We sell FPV drone kits to flying clubs and schools, whose beginners race, crash and repair their own aircraft.
We need a bare racing quadcopter frame; the buyer adds motors, electronics, camera and battery.

1. Layout: 5 inch (127 mm) propellers, stretched X, 217 mm between diagonally opposite motors. Propeller tips at least 8 mm apart.
2. Motors: 30 g and up to 12 N thrust each. M3 screws on 16 x 16 or 16 x 19 mm patterns; the shaft clip under the base is 6 mm across.
3. Electronics: boards up to 36 mm square, stacked up to 20 mm high, on M3 holes at 30.5 or 20 mm square.
4. Camera: 28 mm wide, held by M2 side screws, tilted by hand from 20 to 50 degrees up.
5. Also carried: a 180 g battery on a 15 mm strap, which pulls 20 N at full thrust; an action camera or transmitter on a 20 mm strap; an antenna with a 1/4-36 bulkhead socket. Payload is 0.4 kg in all.
6. It must take a 50 N sideways knock at any motor, and be steady enough to tune an ordinary flight controller.
7. Beginners solder badly: a bare joint touching the frame mustn't pass current to another part of the aircraft. It lands in damp grass.
8. A broken motor support is replaced at the field in ten minutes with one hex key, leaving the boards on the aircraft. Dealers want few kinds of spare.
9. Bare mass at most 80 g; height at most 55 mm over everything.
10. Volume is 2,000 a year. Cost to us, packed, at most 15 euros.
11. We are a general small-parts maker with turning, milling, sheet metal, routing, printing and assembly. Moulders, casters, laminate and metal stockists and fastener dealers are nearby.

**Design reasoning**

**Where the rotors go**

The diagonal is fixed at 217 mm, so the only freedom is its angle from the long axis. Sideways motor spacing is 217 × sin(angle). At 38 degrees that is 133.6 mm, which leaves 6.6 mm between 127 mm propellers: too little. At 39 degrees it is 136.6 mm and the tips pass 9.6 mm apart. A larger angle gives away the stretch. I take 39, which puts the motors at ±84.3 mm fore and aft and ±68.3 mm sideways.

**One plate or four arms**

One flat X with the motor pads on it has the fewest pieces, but every broken pad scraps the whole plate and strips the aircraft. Four separate arms make the breakable piece small and cheap, and let each lie along the stiffer direction of its sheet. The price is a joint that must hold the arm's angle.

I clamp the arm roots between a bottom plate and a deck. Four posts on a 41 mm square stand on the deck and carry a top plate. A 36 mm board then clears the 5 mm posts by 1 mm at its corners, and the sleeves on them by 0.6 mm. If the arm is flat and its joint symmetrical about both axes of the frame, one arm serves all four corners, two of them turned over. That is one spare to stock.

**What the sheet must be**

Item 7 rules out bare aluminium and carbon, which both conduct. Aluminium at these sections would also weigh about 126 g. Carbon is about six times as stiff as phenolic laminate, but costs several times as much, which hurts at 15 euros. Glass-epoxy insulates and is stiffer, yet the same sections come to about 91 g; thinned to fit the 80 g, it loses most of its gain, and it costs more and wears cutters faster. Phenolic laminate is light, cheap and insulating, so the model has it, but its flexibility still has to be dealt with.

The arm is 5 mm thick, about 10.5 mm wide at its waist and 21 mm over the pad. From post to motor is 79.7 mm, so full thrust gives 12 × 79.7 = 956 N mm at the post. There the arm is 15.7 mm wide, less a 3.05 mm hole: 956 / (12.6 × 5² / 6) = 18 MPa. The sheet breaks at roughly 100 MPa in bending, so strength isn't the difficulty.

Stiffness is. With a mean width of 11.5 mm and a modulus near 9 GPa, the arm's bending alone lifts the motor 12 × 79.7³ / (3 × 9,000 × 120), about 1.9 mm. With some 40 g at the end the arm rings near 60 Hz, and the bottom plate's bending lowers that. A 4 mm arm would bend nearly twice as far. A 6 mm arm would bend 1.1 mm but adds about 8 g, and a sheet on the thick side of its tolerance would then pass 80 g. I stay at 5.

**Holding an arm straight**

Each arm has one M3 screw, which runs up into its post. At 0.6 N m it clamps with about 1,000 N, and friction under the ear resists perhaps 1.2 N m. A 50 N knock across the arm makes 50 × 79.7 = 4.0 N m, so friction alone lets it turn. The board screws could be the second fixing, but then the frame depends on what the builder fits. I add a 3 x 6 mm stainless dowel 18.1 mm further in, pressed into the bottom plate and a push fit in the arm. It takes 4.0 / 0.0181 = 220 N. Over the 2.4 mm of full contact that is 220 / (3 × 2.4) = 31 MPa. The shank sees about 29 MPa from the same knock, some 57 mm from the motor.

The arms stop 0.1 mm from each other, so the bottom plate has to carry bending across the middle. Two motors at 84.3 mm give 24 × 84.3 = 2,023 N mm. The plate is 35.5 mm wide there, less two 2.2 mm strap slots. At 3 mm thick that is 2,023 / (31.1 × 3² / 6) = 43 MPa with no help from the deck. At 2 mm it would be 98 MPa, at the sheet's limit. The deck has the posts standing directly over the arms, so 2 mm does there.

**Battery, boards and camera**

On top, the battery would compete with the action camera for the same strap space, so it goes underneath. All lower screw heads are countersunk flush, including the eight places for board screws. The battery strap passes up round the plate's edge, down through a slot, under the plate and out the same way opposite. The arm roots are cut back to leave a way 17 mm wide for it, so it never enters the board bay.

The camera hangs between two upright 1.5 mm plates set 28 mm apart. Bent brackets would need their own screws. Flat plates with tabs need none: two tabs go into the top plate and one into the deck. The plates stand 35.1 mm between shoulders against 35 mm posts, so the front screws pinch them. Two pivot holes, 13 and 19 mm above the deck, give a choice of height. Deck and top plate are hollowed at the front for the tilting camera, with noses 2.8 mm ahead of the camera plates.

Stock posts come in steps. At 30 mm a camera as tall as it is wide, 28 mm, has hardly any room to tilt. 40 mm would fit, but adds mass and height that the boards don't need; 45 mm would break the height limit. With 35 mm, the stack is 3 + 5 + 2 + 35 + 1.5 + 1.65 + 0.6 = 48.8 mm over the capped screw heads.

**Making and buying**

At 2,000 sets, a mould for the arm alone at perhaps 8,000 euros adds 4 euros to each frame in the first year. Routing needs no tooling, and one process makes all five kinds of sheet piece. It asks for inside corners that a cutter can leave, reamed dowel holes, and drilled reliefs at the tab roots. The aluminium posts are a stock anodised M3 x 35 standoff, which I expect to cost about a quarter of turning our own. Screws are M3 x 8 button heads above and M3 x 16 countersunk below, all with a 2 mm socket. The long ones pass 10 mm of sheet and reach 6 mm into the post.

Each post wears a sleeve of stock heat-shrink tube, 0.4 mm thick and trimmed flush with its ends. Each upper screw head has a nylon cap that we turn. The low dome would give glue little grip, so a peg on the cap wedges in the socket. It can be prised out when the upper screw needs the key.

Motor wires run along the arms under tape; I cut no channels.

**Putting it together, and changing an arm**

The camera plates go into the deck. Sleeves are shrunk onto the posts; posts and top plate are screwed together as a roof and lowered over the tabs. Dowels are pressed into the bottom plate and the arms pushed onto them. The cage is turned over, the base laid on, and the four long screws driven down with medium thread locker. The frame is turned back and the caps are pushed on.

To change an arm, its frame screw and any board screw through it come out. The others are slackened a little over 3 mm, until the arm lifts off its dowel. The boards stay on the aircraft, but their screws are disturbed.

**Check against the brief**

The model that follows still lacks three changes, and each holds up its release: stiffer arms and bottom plate, a battery guard, and screws that resist rust.

1. Layout: met, 217 mm and 9.6 mm between tips.
2. Motors: met. Slots take both patterns, the centre hole is 7 mm, and stress at full thrust is 18 MPa in the arm and 43 MPa in the bottom plate, before the battery's share in item 5.
3. Boards: met. A 36 mm board has 24.6 mm of height at its front edge, under the camera plates' slope.
4. Camera: the 28 mm bay is met; the M2 screws need 5 mm washers over the 3.2 mm pivot holes, which the buyer must add. The tilt range isn't shown: a 36 mm board ends only 7.3 mm behind the pivot, so at 50 degrees a 20 mm stack leaves the camera 7.3 × cos 50° − 1 × sin 50° = 3.9 mm behind the upper pivot. For deeper cameras the pivots must move forward, to be tested with real ones.
5. Battery, antenna and payload: met. The battery's pull puts about 20 MPa on the strip outside its slot, taken as a free 16 mm beam with 20 N at its middle. With item 2's 43 MPa that makes 63 MPa, under the sheet's 100 for a single pull; fatigue has to be worked out with the stiffer plate. Top strap: strength not shown, until the pull of a tightened strap, and of a camera in a crash, is measured. With hollow sides the strip outside each of its slots would be only 1.3 mm wide. By the same sum about 9 N would break it, which a tightened strap can reach, and the camera might fall on someone. So the plate's sides run straight from ear to ear, for about 1 g. The strip is 8.9 mm wide and, as a free 22 mm beam, breaks at 4 × 100 × (8.9 × 1.5² / 6) / 22, about 60 N.
6. Knock: met by calculation, as 29 MPa in the shank and 31 MPa at the dowel are under a third of the sheet's roughly 100. Steadiness: missed, and my main doubt, since 60 Hz or less may upset the controller's tuning. A controller corrects in that range itself, so I expect trouble: arms and bottom plate must be stiffer. Glass-epoxy at their present thickness would bring the frame to about 87 g, so sheet and section have to be worked out together against mass and cost, then flown. A 50 N knock upward instead of sideways gives 76 MPa at the post and up to 90 MPa in the bottom plate, with little in hand.
7. Insulation: met for the sheet, and at the four posts as long as their caps stay on. Bare posts would have only their anodising, and each links its upper and lower screw heads, so a joint near one would need a sleeve. Beginners would forget it, so each post has its own, thinner than the 1 mm beside a board, and each upper screw head a plastic cap. That leaves only the lower head bare. The caps are to be tested in crashes, as each holds by a peg only 1 mm long. Damp is to be tested, as cut edges take up water. The blackened screws can rust, so a stainless or plated grade must be chosen.
8. Repair: one key for the frame's own screws and one kind of arm, met; the buyer's motor and board screws must take the same 2 mm key. Ten minutes, to be tested: the disturbed frame screws need fresh thread locker, and if that sets too slowly, another way of locking.
9. Mass: open. The model comes to about 72 g, but 6 mm arms would add about 8 g and a guard of, say, 75 × 35 × 1.5 mm phenolic sheet 5.5 g, together past 80 g. The two changes must share what is left, and the frame be weighed again. Height: met, 48.8 mm, which leaves 6.2 mm for guard and any thicker sheet.
10. Cost: not costed, and to be worked out, with packing, against the 15 euros before release. Phenolic sheet, routing without tooling and stock posts serve it, but sleeves, caps, guard and stiffening add to it.

The battery also meets the ground first in a flat landing, and a pierced pack can burn: its protection is missed. To keep the clear top, a hard guard must go under the pack, inside its strap; drop tests on stones must set its thickness, within the 8 g that item 9 leaves for both changes and the sheet's tolerance.

design.py (build123d, millimetres) builds the pieces and their assembly, and ends with product, the parts list, where each made piece names the folder of its shop programs. Its other words: bodies: what moves as one, the first standing still; joins: how the copies of a body hold; joints: a tree, each at 0 in the pose drawn; order: each copy with the way it comes from, and how far; part_of: the larger machine; carries: the load of its use; yearly: how many are made in a year; spec: the ratings, loads, sizes and flows of such a product; tools: tool points with their payload.

FILE: design.py
"""Stretched-X frame for a 5 inch FPV racing quadcopter. X points forward, Y to the left."""

import math

from build123d import *


# Sheet
LAMINATE = "phenolic laminate"
ARM_T = 5
BOTTOM_T = 3  # takes the leverage of the arms' roots
DECK_T = 2
CAGE_T = 1.5  # top and camera plates
M3_HOLE = 3.2  # ISO 273, fine
LEAD_IN = 0.3  # on tabs, their slots, and the holes that dowels and lower screws must find

# Layout
MOTOR_DIAGONAL = 217
MOTOR_ANGLE = 39  # of the diagonals, from the long axis
POST_PITCH = 41
STACK_PITCHES = (30.5, 20)  # the two standard flight controller patterns, M3
CAMERA_WIDTH = 28  # full-size FPV camera

# Arm
MOTOR_BORE = 7
MOTOR_PITCHES = (16, 19)  # the 16 x 19 M3 cross of 22xx and 23xx motors
LOBE_AT, LOBE_R = 9, 4.2  # from the motor's axis
LOBE_NOTCH_R = 5
SHOULDER_R = 15
OUTER_FLANK_R, OUTER_WAIST_AT, OUTER_WAIST = 230, 67, 6.8  # the flank that looks sideways; its waist along and off the diagonal
INNER_FLANK_R, INNER_WAIST_AT, INNER_WAIST = 170, 56, 3.5  # the flank that looks fore or aft
ROOT_END = 8  # from the frame's centre
MITRE_GAP = 0.1  # between the roots of neighbouring arms, which back each other under a hard blow
ARM_SCREW_HOLE = 3.05  # close on the M3 shank; with the dowel it clocks the arm
STRAP_WAY_PLAY, STRAP_WAY_R = 0.5, 1.5  # the root is cut back over the battery strap's slot

# Dowel, ISO 2338 m6: the second fixing of each arm
DOWEL_D, DOWEL_L, DOWEL_CHAMFER = 3, 6, 0.3
DOWEL_X, DOWEL_Y = 13, 4  # 18 from the arm's screw, under the deck
DOWEL_SEAT = 2.97  # reamed in the bottom plate, a press fit
DOWEL_HOLE = 3  # reamed H7 in the arm, a push fit

# Ears and nose of the deck and top plates
EAR_R = 3.5
NOSE_X, NOSE_Y, NOSE_R = 28.8, 14.3, 2.5

# Bottom plate
BOTTOM_EAR_R = 5
BOTTOM_SIDE_R = 26
BATTERY_SLOT_L = 16  # for a 15 mm battery strap

# Deck plate
DECK_SIDE_R = 120
DECK_FRONT_R = 15
DECK_REAR_R = 45
DECK_WINDOW_OUT = 11  # from the centre to a window's long side
DECK_RIB = 3.5
DECK_WINDOW_R = 1.3

# Top plate
TOP_SIDE_R = None  # straight, to leave a strong strip outside each strap slot
TOP_FRONT_R = 13
TAIL_X, TAIL_R = -26.5, 5
ANTENNA_X, ANTENNA_HOLE = -26, 6.5  # for an SMA or RP-SMA bulkhead socket, 1/4-36 UNS
STRAP_SLOT_L, STRAP_SLOT_W, STRAP_SLOT_PITCH = 22, 2.2, 28  # for a 20 mm strap
VENT_PITCH = 14.7
VENT_R = 0.8  # the corners that the cutter leaves
VENT_TIP_R = 0.3
END_VENT_HALF = [(0.8, 0), (5.3, 4.6), (3.2, 6.8), (-3.8, 6.8), (-5.5, 4.8), (-4, 3), (-1.2, 3), (-4.7, 0)]
MIDDLE_VENT = [(4.9, 4.3), (2.4, 6.6), (-1.9, 2.5), (-4.2, 4.6), (-5.7, 3), (-1.8, -1.4), (1.5, 1.2),
               (1.5, -2.7), (-4, -2.7), (-5.7, -4.7), (-3.8, -6.6), (2.4, -6.6), (4.9, -4.8)]

# Camera plate: x as in the frame, heights from the deck
CAMERA_FRONT_X = 28.5
CAMERA_HEAD_X, CAMERA_HEAD_H = 14, 30.5
CAMERA_BACK_X, CAMERA_BACK_FROM, CAMERA_BACK_TO, CAMERA_BACK_R = 21.2, 6, 20, 15
CAMERA_FOOT_X = 22
CAMERA_WINDOW = [(26.5, 23.2), (26.5, 32.3), (16, 32.3), (22, 23.2)]
CAMERA_WINDOW_R = 1
PIVOT_X, PIVOT_HEIGHTS = 25.3, (13, 19)
PIVOT_HOLE = 3.2  # for the camera's own M2 side screws on their ISO 7089 washers, 5 across
CAMERA_PINCH = 0.1  # the shoulders stand this much taller than the posts, so that the front screws clamp them
TAB_W, TAB_H = 4.4, 1.5  # the corners of a tab wedge in the round ends of its slot, and leave no play
TAB_RELIEF = 1.2  # drilled between each tab and its shoulder, so that this seats
TAB_PLAY = 0.1  # across a slot's flanks, for the sheet's tolerance
TAB_SLOT_L, TAB_SLOT_W = 5.4, CAGE_T + TAB_PLAY

# Post, a stock round standoff
POST_D, POST_L = 5, 35
POST_CHAMFER = 0.1  # small, since the end faces bear the screws' pull
THREAD_D, THREAD_PITCH = 3, 0.5  # M3
THREAD_DEPTH, TAP_DRILL_DEPTH = 8.5, 10
THREAD_MOUTH = 3.2  # countersunk at 90 degrees
DRILL_POINT = 118

# Sleeve, heat-shrink tube on each post
SLEEVE_WALL = 0.4  # when shrunk; a 36 mm board's corner is 1 from the post

# Screws, M3: ISO 7380 button heads above, ISO 10642 countersunk heads below, over the battery
HEAD_D, HEAD_H, HEAD_RIM, HEAD_FLAT_D = 5.7, 1.65, 0.25, 2.6
SUNK_HEAD_D = 2.24 * THREAD_D  # 90 degrees
SOCKET_AF, SOCKET_DEPTH = 2, 1.1
TIP_CHAMFER = 0.35
UPPER_SCREW_L = 8
LOWER_SCREW_L = 16

# Cap, over the head of each upper screw
CAP_D, CAP_BORE, CAP_CROWN, CAP_CHAMFER = 7, 5.8, 0.6, 0.3
CAP_PEG_D, CAP_PEG_L = 2.1, 1  # round, and wedges between the flats of the socket

# Worked out from the above
POST_XY = POST_PITCH / 2
REACH = MOTOR_DIAGONAL / 2
ARM_IN_FRAME = Rot(0, 0, MOTOR_ANGLE)  # the front left arm
CAMERA_PLATE_Y = (CAMERA_WIDTH + CAGE_T) / 2
CAMERA_PLATE_H = POST_L + CAMERA_PINCH
REAR_TAB_X = CAMERA_HEAD_X + TAB_W / 2
FRONT_TAB_X = CAMERA_FRONT_X - TAB_W / 2
TAP_DRILL = THREAD_D - THREAD_PITCH
ARM_Z = BOTTOM_T
DECK_Z = ARM_Z + ARM_T
POST_Z = DECK_Z + DECK_T
CAMERA_PLATE_Z = POST_Z - CAMERA_PINCH / 2
TOP_Z = POST_Z + POST_L
CORNERS = [(1, 1), (-1, 1), (-1, -1), (1, -1)]


def hollow(a, b, radius):
    """The concave arc of that radius that blends arc a into arc b. An arc is (x, y, r), with r negative if it is concave."""
    start, span = Vector(a[:2]), Vector(b[:2]) - Vector(a[:2])
    to_a, to_b = a[2] + radius, b[2] + radius
    along = (to_a**2 - to_b**2 + span.length**2) / (2 * span.length)
    aside = math.copysign(math.sqrt(to_a**2 - along**2), to_a * to_b)
    centre = start + span.normalized() * along + span.normalized().rotate(Axis.Z, -90) * aside
    return centre.X, centre.Y, -radius


def tangent_outline(arcs):
    """The face inside a counter-clockwise chain of arcs; those that don't touch are joined by their common tangent."""
    ends = []
    for a, b in zip(arcs, arcs[1:] + arcs[:1]):
        span = Vector(b[:2]) - Vector(a[:2])
        lean = round((a[2] - b[2]) / span.length, 9)
        outward = span.normalized().rotate(Axis.Z, -math.degrees(math.acos(lean)))
        ends.append((Vector(a[:2]) + outward * a[2], Vector(b[:2]) + outward * b[2], outward.rotate(Axis.Z, 90)))
    with BuildSketch() as face:
        with BuildLine():
            for (_, arrive, heading), (leave, onward, _) in zip(ends[-1:] + ends, ends):
                TangentArc(arrive, leave, tangent=heading)
                if (onward - leave).length > 0.001:
                    Line(leave, onward)
        make_face()
    return face.sketch


def mirrored(arc):
    return arc[0], -arc[1], arc[2]


def plate_outline(front_r, side_r, rear):
    """The outline that the deck and top plates share: two noses round the camera's recess, and an ear at each post."""
    nose, front_ear, rear_ear = (NOSE_X, NOSE_Y, NOSE_R), (POST_XY, POST_XY, EAR_R), (-POST_XY, POST_XY, EAR_R)
    waist = [hollow(front_ear, rear_ear, side_r)] if side_r else []  # without a radius the sides run straight
    left = [nose, front_ear, *waist, rear_ear]
    return tangent_outline([hollow(mirrored(nose), nose, front_r), *left, rear, *map(mirrored, left[::-1])])


def vent(corners):
    """An angular window through counter-clockwise corners; the tips that stand into it are barely rounded."""
    points = [Vector(corner) for corner in corners]
    radii = [VENT_R if (b - a).cross(c - b).Z > 0 else VENT_TIP_R for a, b, c in zip(points[-1:] + points, points, points[1:] + points[:1])]
    with BuildSketch() as window:
        Polygon(*corners, align=None)
        for point, radius in zip(points, radii):
            fillet(window.vertices().sort_by_distance(point)[0], radius)
    return window.sketch


def arm_quarter():
    """The quarter of the frame that the front left arm may fill: a flat to each neighbour, and a way for the battery strap."""
    mitre = MITRE_GAP / 2
    corner = ROOT_END * math.sqrt(2) - mitre
    way_x, way_y = BATTERY_SLOT_L / 2 + STRAP_WAY_PLAY, (STRAP_SLOT_PITCH - STRAP_SLOT_W) / 2
    with BuildSketch() as quarter:
        Polygon((corner, mitre), (MOTOR_DIAGONAL, mitre), (way_x, MOTOR_DIAGONAL), (way_x, way_y), (mitre, way_y), (mitre, corner), align=None)
        fillet(quarter.vertices().sort_by_distance((way_x, way_y, 0))[0], STRAP_WAY_R)
    return quarter.sketch


def mouths(edges, d):
    """The rims of the round holes of that size."""
    return edges.filter_by(GeomType.CIRCLE).filter_by(lambda edge: edge.is_closed and abs(edge.radius - d / 2) < 0.001)


def make_arm():
    """Serves all four corners: front right and rear left it lies turned over. Origin at the frame's centre, the motor along +X, as the fibres."""
    offset = LOBE_AT * math.cos(math.radians(45))
    lobes = [(REACH + x * offset, y * offset, LOBE_R) for x, y in ((-1, -1), (1, -1), (1, 1), (-1, 1))]
    notches = [hollow(a, b, LOBE_NOTCH_R) for a, b in zip(lobes, lobes[1:])]
    inner = (INNER_WAIST_AT, -INNER_WAIST - INNER_FLANK_R, -INNER_FLANK_R)
    outer = (OUTER_WAIST_AT, OUTER_WAIST + OUTER_FLANK_R, -OUTER_FLANK_R)
    run_out = (-REACH, 0, REACH / 2)  # carries both flanks on past the root
    blank = tangent_outline([
        inner, hollow(inner, lobes[0], SHOULDER_R),
        lobes[0], notches[0], lobes[1], notches[1], lobes[2], notches[2], lobes[3],
        hollow(lobes[3], outer, SHOULDER_R), outer, run_out])
    quarter = arm_quarter()
    with BuildPart() as arm:
        with BuildSketch():
            add(blank)
            with Locations(ARM_IN_FRAME.inverse()):
                add(quarter, mode=Mode.INTERSECT)
        extrude(amount=ARM_T)
        with Locations(ARM_IN_FRAME.inverse()):
            with Locations((POST_XY, POST_XY)):
                Hole(ARM_SCREW_HOLE / 2)
            with Locations((DOWEL_X, DOWEL_Y)):
                Hole(DOWEL_HOLE / 2)
            with Locations([(pitch / 2, pitch / 2) for pitch in STACK_PITCHES]):
                Hole(M3_HOLE / 2)
        chamfer(mouths(arm.edges(), ARM_SCREW_HOLE) + mouths(arm.edges(), DOWEL_HOLE), LEAD_IN)
        with Locations((REACH, 0)):
            Hole(MOTOR_BORE / 2)
        with BuildSketch():
            with Locations((REACH, 0)), PolarLocations(sum(MOTOR_PITCHES) / 4, 4, start_angle=45):
                SlotCenterToCenter((max(MOTOR_PITCHES) - min(MOTOR_PITCHES)) / 2, M3_HOLE)
        extrude(amount=ARM_T, mode=Mode.SUBTRACT)
    return arm.part


def make_bottom_plate():
    """Closes the sandwich under the arms' roots. The battery lies flat under it, on a strap that is woven through the two slots."""
    # A four-pointed star
    ears = [(x * POST_XY, y * POST_XY, BOTTOM_EAR_R) for x, y in CORNERS]
    outline = tangent_outline([arc for a, b in zip(ears, ears[1:] + ears[:1]) for arc in (a, hollow(a, b, BOTTOM_SIDE_R))])
    with BuildPart() as plate:
        extrude(outline, amount=BOTTOM_T, dir=(0, 0, 1))
        with BuildSketch():
            with GridLocations(0, STRAP_SLOT_PITCH, 1, 2):
                SlotOverall(BATTERY_SLOT_L, STRAP_SLOT_W)
        extrude(amount=BOTTOM_T, mode=Mode.SUBTRACT)
        with Locations(Rot(180, 0, 0)):
            for pitch in (POST_PITCH, *STACK_PITCHES):
                with GridLocations(pitch, pitch, 2, 2):
                    CounterSinkHole(M3_HOLE / 2, SUNK_HEAD_D / 2, counter_sink_angle=90)
            with GridLocations(2 * DOWEL_X, 2 * DOWEL_Y, 2, 2):
                CounterSinkHole(DOWEL_SEAT / 2, DOWEL_SEAT / 2 + LEAD_IN, counter_sink_angle=90)
    return plate.part


def make_deck_plate():
    """Lies on the arms, and carries the board stack and the camera plates."""
    rear_ear = (-POST_XY, POST_XY, EAR_R)
    outline = plate_outline(DECK_FRONT_R, DECK_SIDE_R, hollow(rear_ear, mirrored(rear_ear), DECK_REAR_R))
    apex = DECK_RIB / math.sqrt(2)
    half_base = DECK_WINDOW_OUT - apex
    with BuildPart() as plate:
        extrude(outline, amount=DECK_T, dir=(0, 0, 1))
        with BuildSketch() as windows:
            with PolarLocations(0, 4):
                Polygon((apex, 0), (DECK_WINDOW_OUT, -half_base), (DECK_WINDOW_OUT, half_base), align=None)
            fillet(windows.vertices(), DECK_WINDOW_R)
        extrude(amount=DECK_T, mode=Mode.SUBTRACT)
        with BuildSketch():
            with Locations((FRONT_TAB_X, 0)), GridLocations(0, 2 * CAMERA_PLATE_Y, 1, 2):
                SlotOverall(TAB_SLOT_L, TAB_SLOT_W)  # for the camera plates' feet
        extrude(amount=DECK_T, mode=Mode.SUBTRACT)
        chamfer(plate.edges(Select.LAST).group_by(Axis.Z)[-1], LEAD_IN)
        with GridLocations(POST_PITCH, POST_PITCH, 2, 2):
            Hole(M3_HOLE / 2)
        chamfer(mouths(plate.edges(), M3_HOLE).group_by(Axis.Z)[0], LEAD_IN)
        for pitch in STACK_PITCHES:
            with GridLocations(pitch, pitch, 2, 2):
                Hole(M3_HOLE / 2)
    return plate.part


def make_top_plate():
    """The cage's roof, with three angular vents over the boards."""
    outline = plate_outline(TOP_FRONT_R, TOP_SIDE_R, (TAIL_X, 0, TAIL_R))
    end_vent = vent(END_VENT_HALF + [(x, -y) for x, y in END_VENT_HALF[-2:0:-1]])
    with BuildPart() as plate:
        extrude(outline, amount=CAGE_T, dir=(0, 0, 1))
        with BuildSketch():
            add(vent(MIDDLE_VENT))
            with GridLocations(2 * VENT_PITCH, 0, 2, 1):
                add(end_vent)
        extrude(amount=CAGE_T, mode=Mode.SUBTRACT)
        with BuildSketch():
            with GridLocations(0, STRAP_SLOT_PITCH, 1, 2):
                SlotOverall(STRAP_SLOT_L, STRAP_SLOT_W)
        extrude(amount=CAGE_T, mode=Mode.SUBTRACT)
        with BuildSketch():
            with Locations((REAR_TAB_X, 0), (FRONT_TAB_X, 0)), GridLocations(0, 2 * CAMERA_PLATE_Y, 1, 2):
                SlotOverall(TAB_SLOT_L, TAB_SLOT_W)
        extrude(amount=CAGE_T, mode=Mode.SUBTRACT)
        chamfer(plate.edges(Select.LAST).group_by(Axis.Z)[0], LEAD_IN)
        with GridLocations(POST_PITCH, POST_PITCH, 2, 2):
            Hole(M3_HOLE / 2)
        with Locations((ANTENNA_X, 0)):
            Hole(ANTENNA_HOLE / 2)
    return plate.part


def make_camera_plate():
    """Drawn flat: its Y is the height above the deck. Its tabs locate it, and the top plate presses its shoulders onto the deck."""
    tabs = [(REAR_TAB_X, CAMERA_PLATE_H), (FRONT_TAB_X, CAMERA_PLATE_H), (FRONT_TAB_X, 0)]
    reliefs = [(CAMERA_HEAD_X + TAB_W, CAMERA_PLATE_H), (CAMERA_FRONT_X - TAB_W, CAMERA_PLATE_H), (CAMERA_FRONT_X - TAB_W, 0)]
    with BuildPart() as plate:
        with BuildSketch() as side:
            Polygon((CAMERA_FOOT_X, 0), (CAMERA_FRONT_X, 0), (CAMERA_FRONT_X, CAMERA_PLATE_H), (CAMERA_HEAD_X, CAMERA_PLATE_H),
                    (CAMERA_HEAD_X, CAMERA_HEAD_H), (CAMERA_BACK_X, CAMERA_BACK_TO), (CAMERA_BACK_X, CAMERA_BACK_FROM), align=None)
            fillet(side.vertices().filter_by_position(Axis.Y, CAMERA_BACK_FROM, CAMERA_BACK_TO), CAMERA_BACK_R)
            with Locations(tabs):
                Rectangle(TAB_W, 2 * TAB_H)
            tips = side.vertices().group_by(Axis.Y)
            chamfer(tips[0] + tips[-1], LEAD_IN)
        extrude(amount=CAGE_T)
        with BuildSketch() as window:
            Polygon(*CAMERA_WINDOW, align=None)
            fillet(window.vertices(), CAMERA_WINDOW_R)
        extrude(amount=CAGE_T, mode=Mode.SUBTRACT)
        with Locations([(PIVOT_X, height) for height in PIVOT_HEIGHTS]):
            Hole(PIVOT_HOLE / 2)
        with Locations(reliefs):
            Hole(TAB_RELIEF / 2)
    return plate.part


def make_post():
    """Round standoff, tapped M3 at both ends."""
    point = TAP_DRILL / 2 / math.tan(math.radians(DRILL_POINT / 2))
    tapped_hole = [(THREAD_MOUTH / 2, 0), (THREAD_D / 2, (THREAD_MOUTH - THREAD_D) / 2), (THREAD_D / 2, THREAD_DEPTH),
                   (TAP_DRILL / 2, THREAD_DEPTH), (TAP_DRILL / 2, TAP_DRILL_DEPTH), (0, TAP_DRILL_DEPTH + point), (0, 0)]
    with BuildPart() as post:
        Cylinder(POST_D / 2, POST_L, align=(Align.CENTER, Align.CENTER, Align.MIN))
        chamfer(post.edges().filter_by(GeomType.CIRCLE), POST_CHAMFER)
        with BuildSketch(Plane.XZ):
            Polygon(*tapped_hole, align=None)
            Polygon(*[(r, POST_L - z) for r, z in tapped_hole[::-1]], align=None)
        revolve(axis=Axis.Z, mode=Mode.SUBTRACT)
    return post.part


def make_sleeve():
    """Heat-shrink tube, as it sits on its post."""
    with BuildPart() as sleeve:
        Cylinder(POST_D / 2 + SLEEVE_WALL, POST_L, align=(Align.CENTER, Align.CENTER, Align.MIN))
        Cylinder(POST_D / 2, POST_L, align=(Align.CENTER, Align.CENTER, Align.MIN), mode=Mode.SUBTRACT)
    return sleeve.part


def make_dowel():
    with BuildPart() as dowel:
        Cylinder(DOWEL_D / 2, DOWEL_L, align=(Align.CENTER, Align.CENTER, Align.MIN))
        chamfer(dowel.edges().filter_by(GeomType.CIRCLE), DOWEL_CHAMFER)
    return dowel.part


def make_upper_screw():
    """ISO 7380; the head bears on z = 0."""
    r = THREAD_D / 2
    with BuildPart() as screw:
        with BuildSketch(Plane.XZ):
            with BuildLine():
                Polyline((HEAD_FLAT_D / 2, HEAD_H), (0, HEAD_H), (0, -UPPER_SCREW_L), (r - TIP_CHAMFER, -UPPER_SCREW_L),
                         (r, TIP_CHAMFER - UPPER_SCREW_L), (r, 0), (HEAD_D / 2, 0), (HEAD_D / 2, HEAD_RIM))
                RadiusArc((HEAD_FLAT_D / 2, HEAD_H), (HEAD_D / 2, HEAD_RIM), HEAD_D / 2)
            make_face()
        revolve(axis=Axis.Z)
        with BuildSketch(Plane.XY.offset(HEAD_H)):
            RegularPolygon(SOCKET_AF / 2, 6, major_radius=False)
        extrude(amount=-SOCKET_DEPTH, mode=Mode.SUBTRACT)
    return screw.part


def make_cap():
    """Insulates an upper screw's head; the rim lies on z = 0, on the top plate."""
    top, tip = HEAD_H + CAP_CROWN, HEAD_H - CAP_PEG_L
    r, peg_r = CAP_D / 2, CAP_PEG_D / 2
    with BuildPart() as cap:
        with BuildSketch(Plane.XZ):
            Polygon((0, top), (0, tip), (peg_r - CAP_CHAMFER, tip), (peg_r, tip + CAP_CHAMFER), (peg_r, HEAD_H),
                    (CAP_BORE / 2, HEAD_H), (CAP_BORE / 2, 0), (r, 0), (r, top - CAP_CHAMFER), (r - CAP_CHAMFER, top), align=None)
        revolve(axis=Axis.Z)
    return cap.part


def make_lower_screw():
    """ISO 10642; the head's face lies on z = 0."""
    r = THREAD_D / 2
    with BuildPart() as screw:
        with BuildSketch(Plane.XZ):
            Polygon((0, 0), (0, -LOWER_SCREW_L), (r - TIP_CHAMFER, -LOWER_SCREW_L), (r, TIP_CHAMFER - LOWER_SCREW_L),
                    (r, r - SUNK_HEAD_D / 2), (SUNK_HEAD_D / 2, 0), align=None)
        revolve(axis=Axis.Z)
        with BuildSketch():
            RegularPolygon(SOCKET_AF / 2, 6, major_radius=False)
        extrude(amount=-SOCKET_DEPTH, mode=Mode.SUBTRACT)
    return screw.part


if __name__ == "__main__":
    arm, dowel, camera_plate, post = make_arm(), make_dowel(), make_camera_plate(), make_post()
    upper_screw, lower_screw = make_upper_screw(), make_lower_screw()
    sleeve, cap = make_sleeve(), make_cap()
    posts = [Pos(x * POST_XY, y * POST_XY) for x, y in CORNERS]
    face_up, turned_over = Pos(0, 0, ARM_Z), Pos(0, 0, DECK_Z) * Rot(180, 0, 0)
    arms = [Rot(0, 0, turn) * lay * ARM_IN_FRAME for turn, lay in ((0, face_up), (180, turned_over), (180, face_up), (0, turned_over))]
    assembly = Compound(children=[
        Pos(0, 0, 0) * make_bottom_plate(),  # Bottom plate-1
        *[Pos(x * DOWEL_X, y * DOWEL_Y) * dowel for x, y in CORNERS],  # Dowel
        *[place * arm for place in arms],  # Arm
        Pos(0, 0, DECK_Z) * make_deck_plate(),  # Deck plate-1
        *[place * Pos(0, 0, POST_Z) * post for place in posts],  # Post
        *[place * Pos(0, 0, POST_Z) * sleeve for place in posts],  # Sleeve
        *[Pos(0, side * CAMERA_PLATE_Y + CAGE_T / 2, CAMERA_PLATE_Z) * Rot(90, 0, 0) * camera_plate for side in (1, -1)],  # Camera plate
        Pos(0, 0, TOP_Z) * make_top_plate(),  # Top plate-1
        *[place * Pos(0, 0, TOP_Z + CAGE_T) * upper_screw for place in posts],  # Upper screw
        *[place * Pos(0, 0, TOP_Z + CAGE_T) * cap for place in posts],  # Cap
        *[place * Rot(180, 0, 0) * lower_screw for place in posts],  # Lower screw
    ])

CARBON = {"material": LAMINATE, "finish": "#303034 plastic"}
ARMS, DOWELS, POSTS, SLEEVES, UPPER_SCREWS, CAPS, LOWER_SCREWS = (
    [f"{piece}-{k}" for k in (1, 2, 3, 4)] for piece in ("Arm", "Dowel", "Post", "Sleeve", "Upper screw", "Cap", "Lower screw"))  # in the order of CORNERS
UP, DOWN = [0, 0, 1], [0, 0, -1]
MOTOR_THRUST = 12  # newtons, a 2306 motor with a 5 inch propeller
KNOCK = 50  # newtons, sideways on a motor pad
BATTERY_PULL = 20  # newtons, a 180 g pack at full thrust
PAYLOAD = 0.4  # kg: motors, propellers, boards, camera and a four-cell battery
MOTORS = [[x * REACH * math.cos(math.radians(MOTOR_ANGLE)), y * REACH * math.sin(math.radians(MOTOR_ANGLE)), DECK_Z] for x, y in CORNERS]

product = {
    "name": "Stretched-X FPV racing quadcopter frame, 5 inch, 217 mm",
    "yearly": 2000,
    "part_of": "FPV racing quadcopter",
    "pieces": {
        "Arm": {"folder": "arm", **CARBON},
        "Bottom plate": {"folder": "bottom_plate", **CARBON},
        "Deck plate": {"folder": "deck_plate", **CARBON},
        "Camera plate": {"folder": "camera_plate", **CARBON},
        "Top plate": {"folder": "top_plate", **CARBON},
        "Cap": {"folder": "cap", "material": "nylon", "finish": "#303034 plastic"},
        "Post": {"bought": f"aluminium round standoff M3 x {POST_L}, female-female, outside {POST_D}", "material": "aluminium",
                 "finish": "#c8141e anodised aluminium", "grams": 1.5,
                 "threads": [{"male": False, "d": THREAD_D, "pitch": THREAD_PITCH, "from": [0, 0, mouth], "to": [0, 0, end]}
                             for mouth, end in ((0, THREAD_DEPTH), (POST_L, POST_L - THREAD_DEPTH))]},
        "Sleeve": {"bought": f"heat-shrink tube 6 to 3 mm, red, trimmed to {POST_L} when shrunk", "material": "polyethylene",
                   "finish": "#c8141e plastic", "grams": 0.25},
        "Dowel": {"bought": f"ISO2338 {DOWEL_D}x{DOWEL_L}", "finish": "stainless steel"},
        # All eight screws are tightened to 0.6 N m on medium thread locker, which a key undoes; it isn't listed as a join
        "Upper screw": {"bought": f"ISO7380 M3x{UPPER_SCREW_L}", "finish": "blackened steel"},
        "Lower screw": {"bought": f"ISO10642 M3x{LOWER_SCREW_L}", "finish": "blackened steel"},
    },
    # The frame is sold bare and has no moving joint: the builder brings motors, boards, camera, battery and wires.
    "bodies": {"frame": []},
    "joins": [[a, b, "press"] for a, b in (
        *((dowel, "Bottom plate-1") for dowel in DOWELS), *zip(SLEEVES, POSTS), *zip(CAPS, UPPER_SCREWS))],
    "joints": [],
    "tools": [{"on": "Deck plate-1", "at": [0, 0, POST_Z], "payload_kg": PAYLOAD}],
    "carries": [{"on": ["Deck plate-1"], "newtons": 4 * MOTOR_THRUST}],
    "order": [
        {"put": ["Deck plate-1"]},
        {"put": ["Camera plate-1", "Camera plate-2"], "from": UP, "travel": 10},
        {"group": "roof", "steps": [
            {"put": POSTS},
            {"put": SLEEVES, "from": UP, "travel": 40},
            {"put": ["Top plate-1"], "from": UP, "travel": 20},
            {"put": UPPER_SCREWS, "from": UP, "travel": 20}]},
        {"put": ["@roof"], "from": UP, "travel": 40},
        {"group": "base", "steps": [
            {"put": ["Bottom plate-1"]},
            {"put": DOWELS, "from": DOWN, "travel": 10},
            *[{"put": [name], "from": UP, "travel": 10} for name in ARMS]]},
        # The cage is turned over and stands on its screw heads: the base is laid on it, and the last screws are driven downward too.
        {"put": ["@base"], "from": DOWN, "travel": 20},
        {"put": LOWER_SCREWS, "from": DOWN, "travel": 20},
        # The frame is turned back for its caps.
        {"put": CAPS, "from": UP, "travel": 10},
    ],
    "spec": {
        "grams": 72,
        "size": [195, 163, 49],
        "mates": [["Deck plate-1", f"holes {pitch}"] for pitch in STACK_PITCHES],
        "loads": [*({"on": name, "newtons": MOTOR_THRUST, "way": UP, "at": at} for name, at in zip(ARMS, MOTORS)),
                  {"on": "Arm-1", "newtons": KNOCK, "way": [-1, 0, 0], "at": MOTORS[0]},
                  {"on": "Bottom plate-1", "newtons": BATTERY_PULL, "way": DOWN, "at": [0, STRAP_SLOT_PITCH / 2 + STRAP_SLOT_W, 0]}],
    },
}
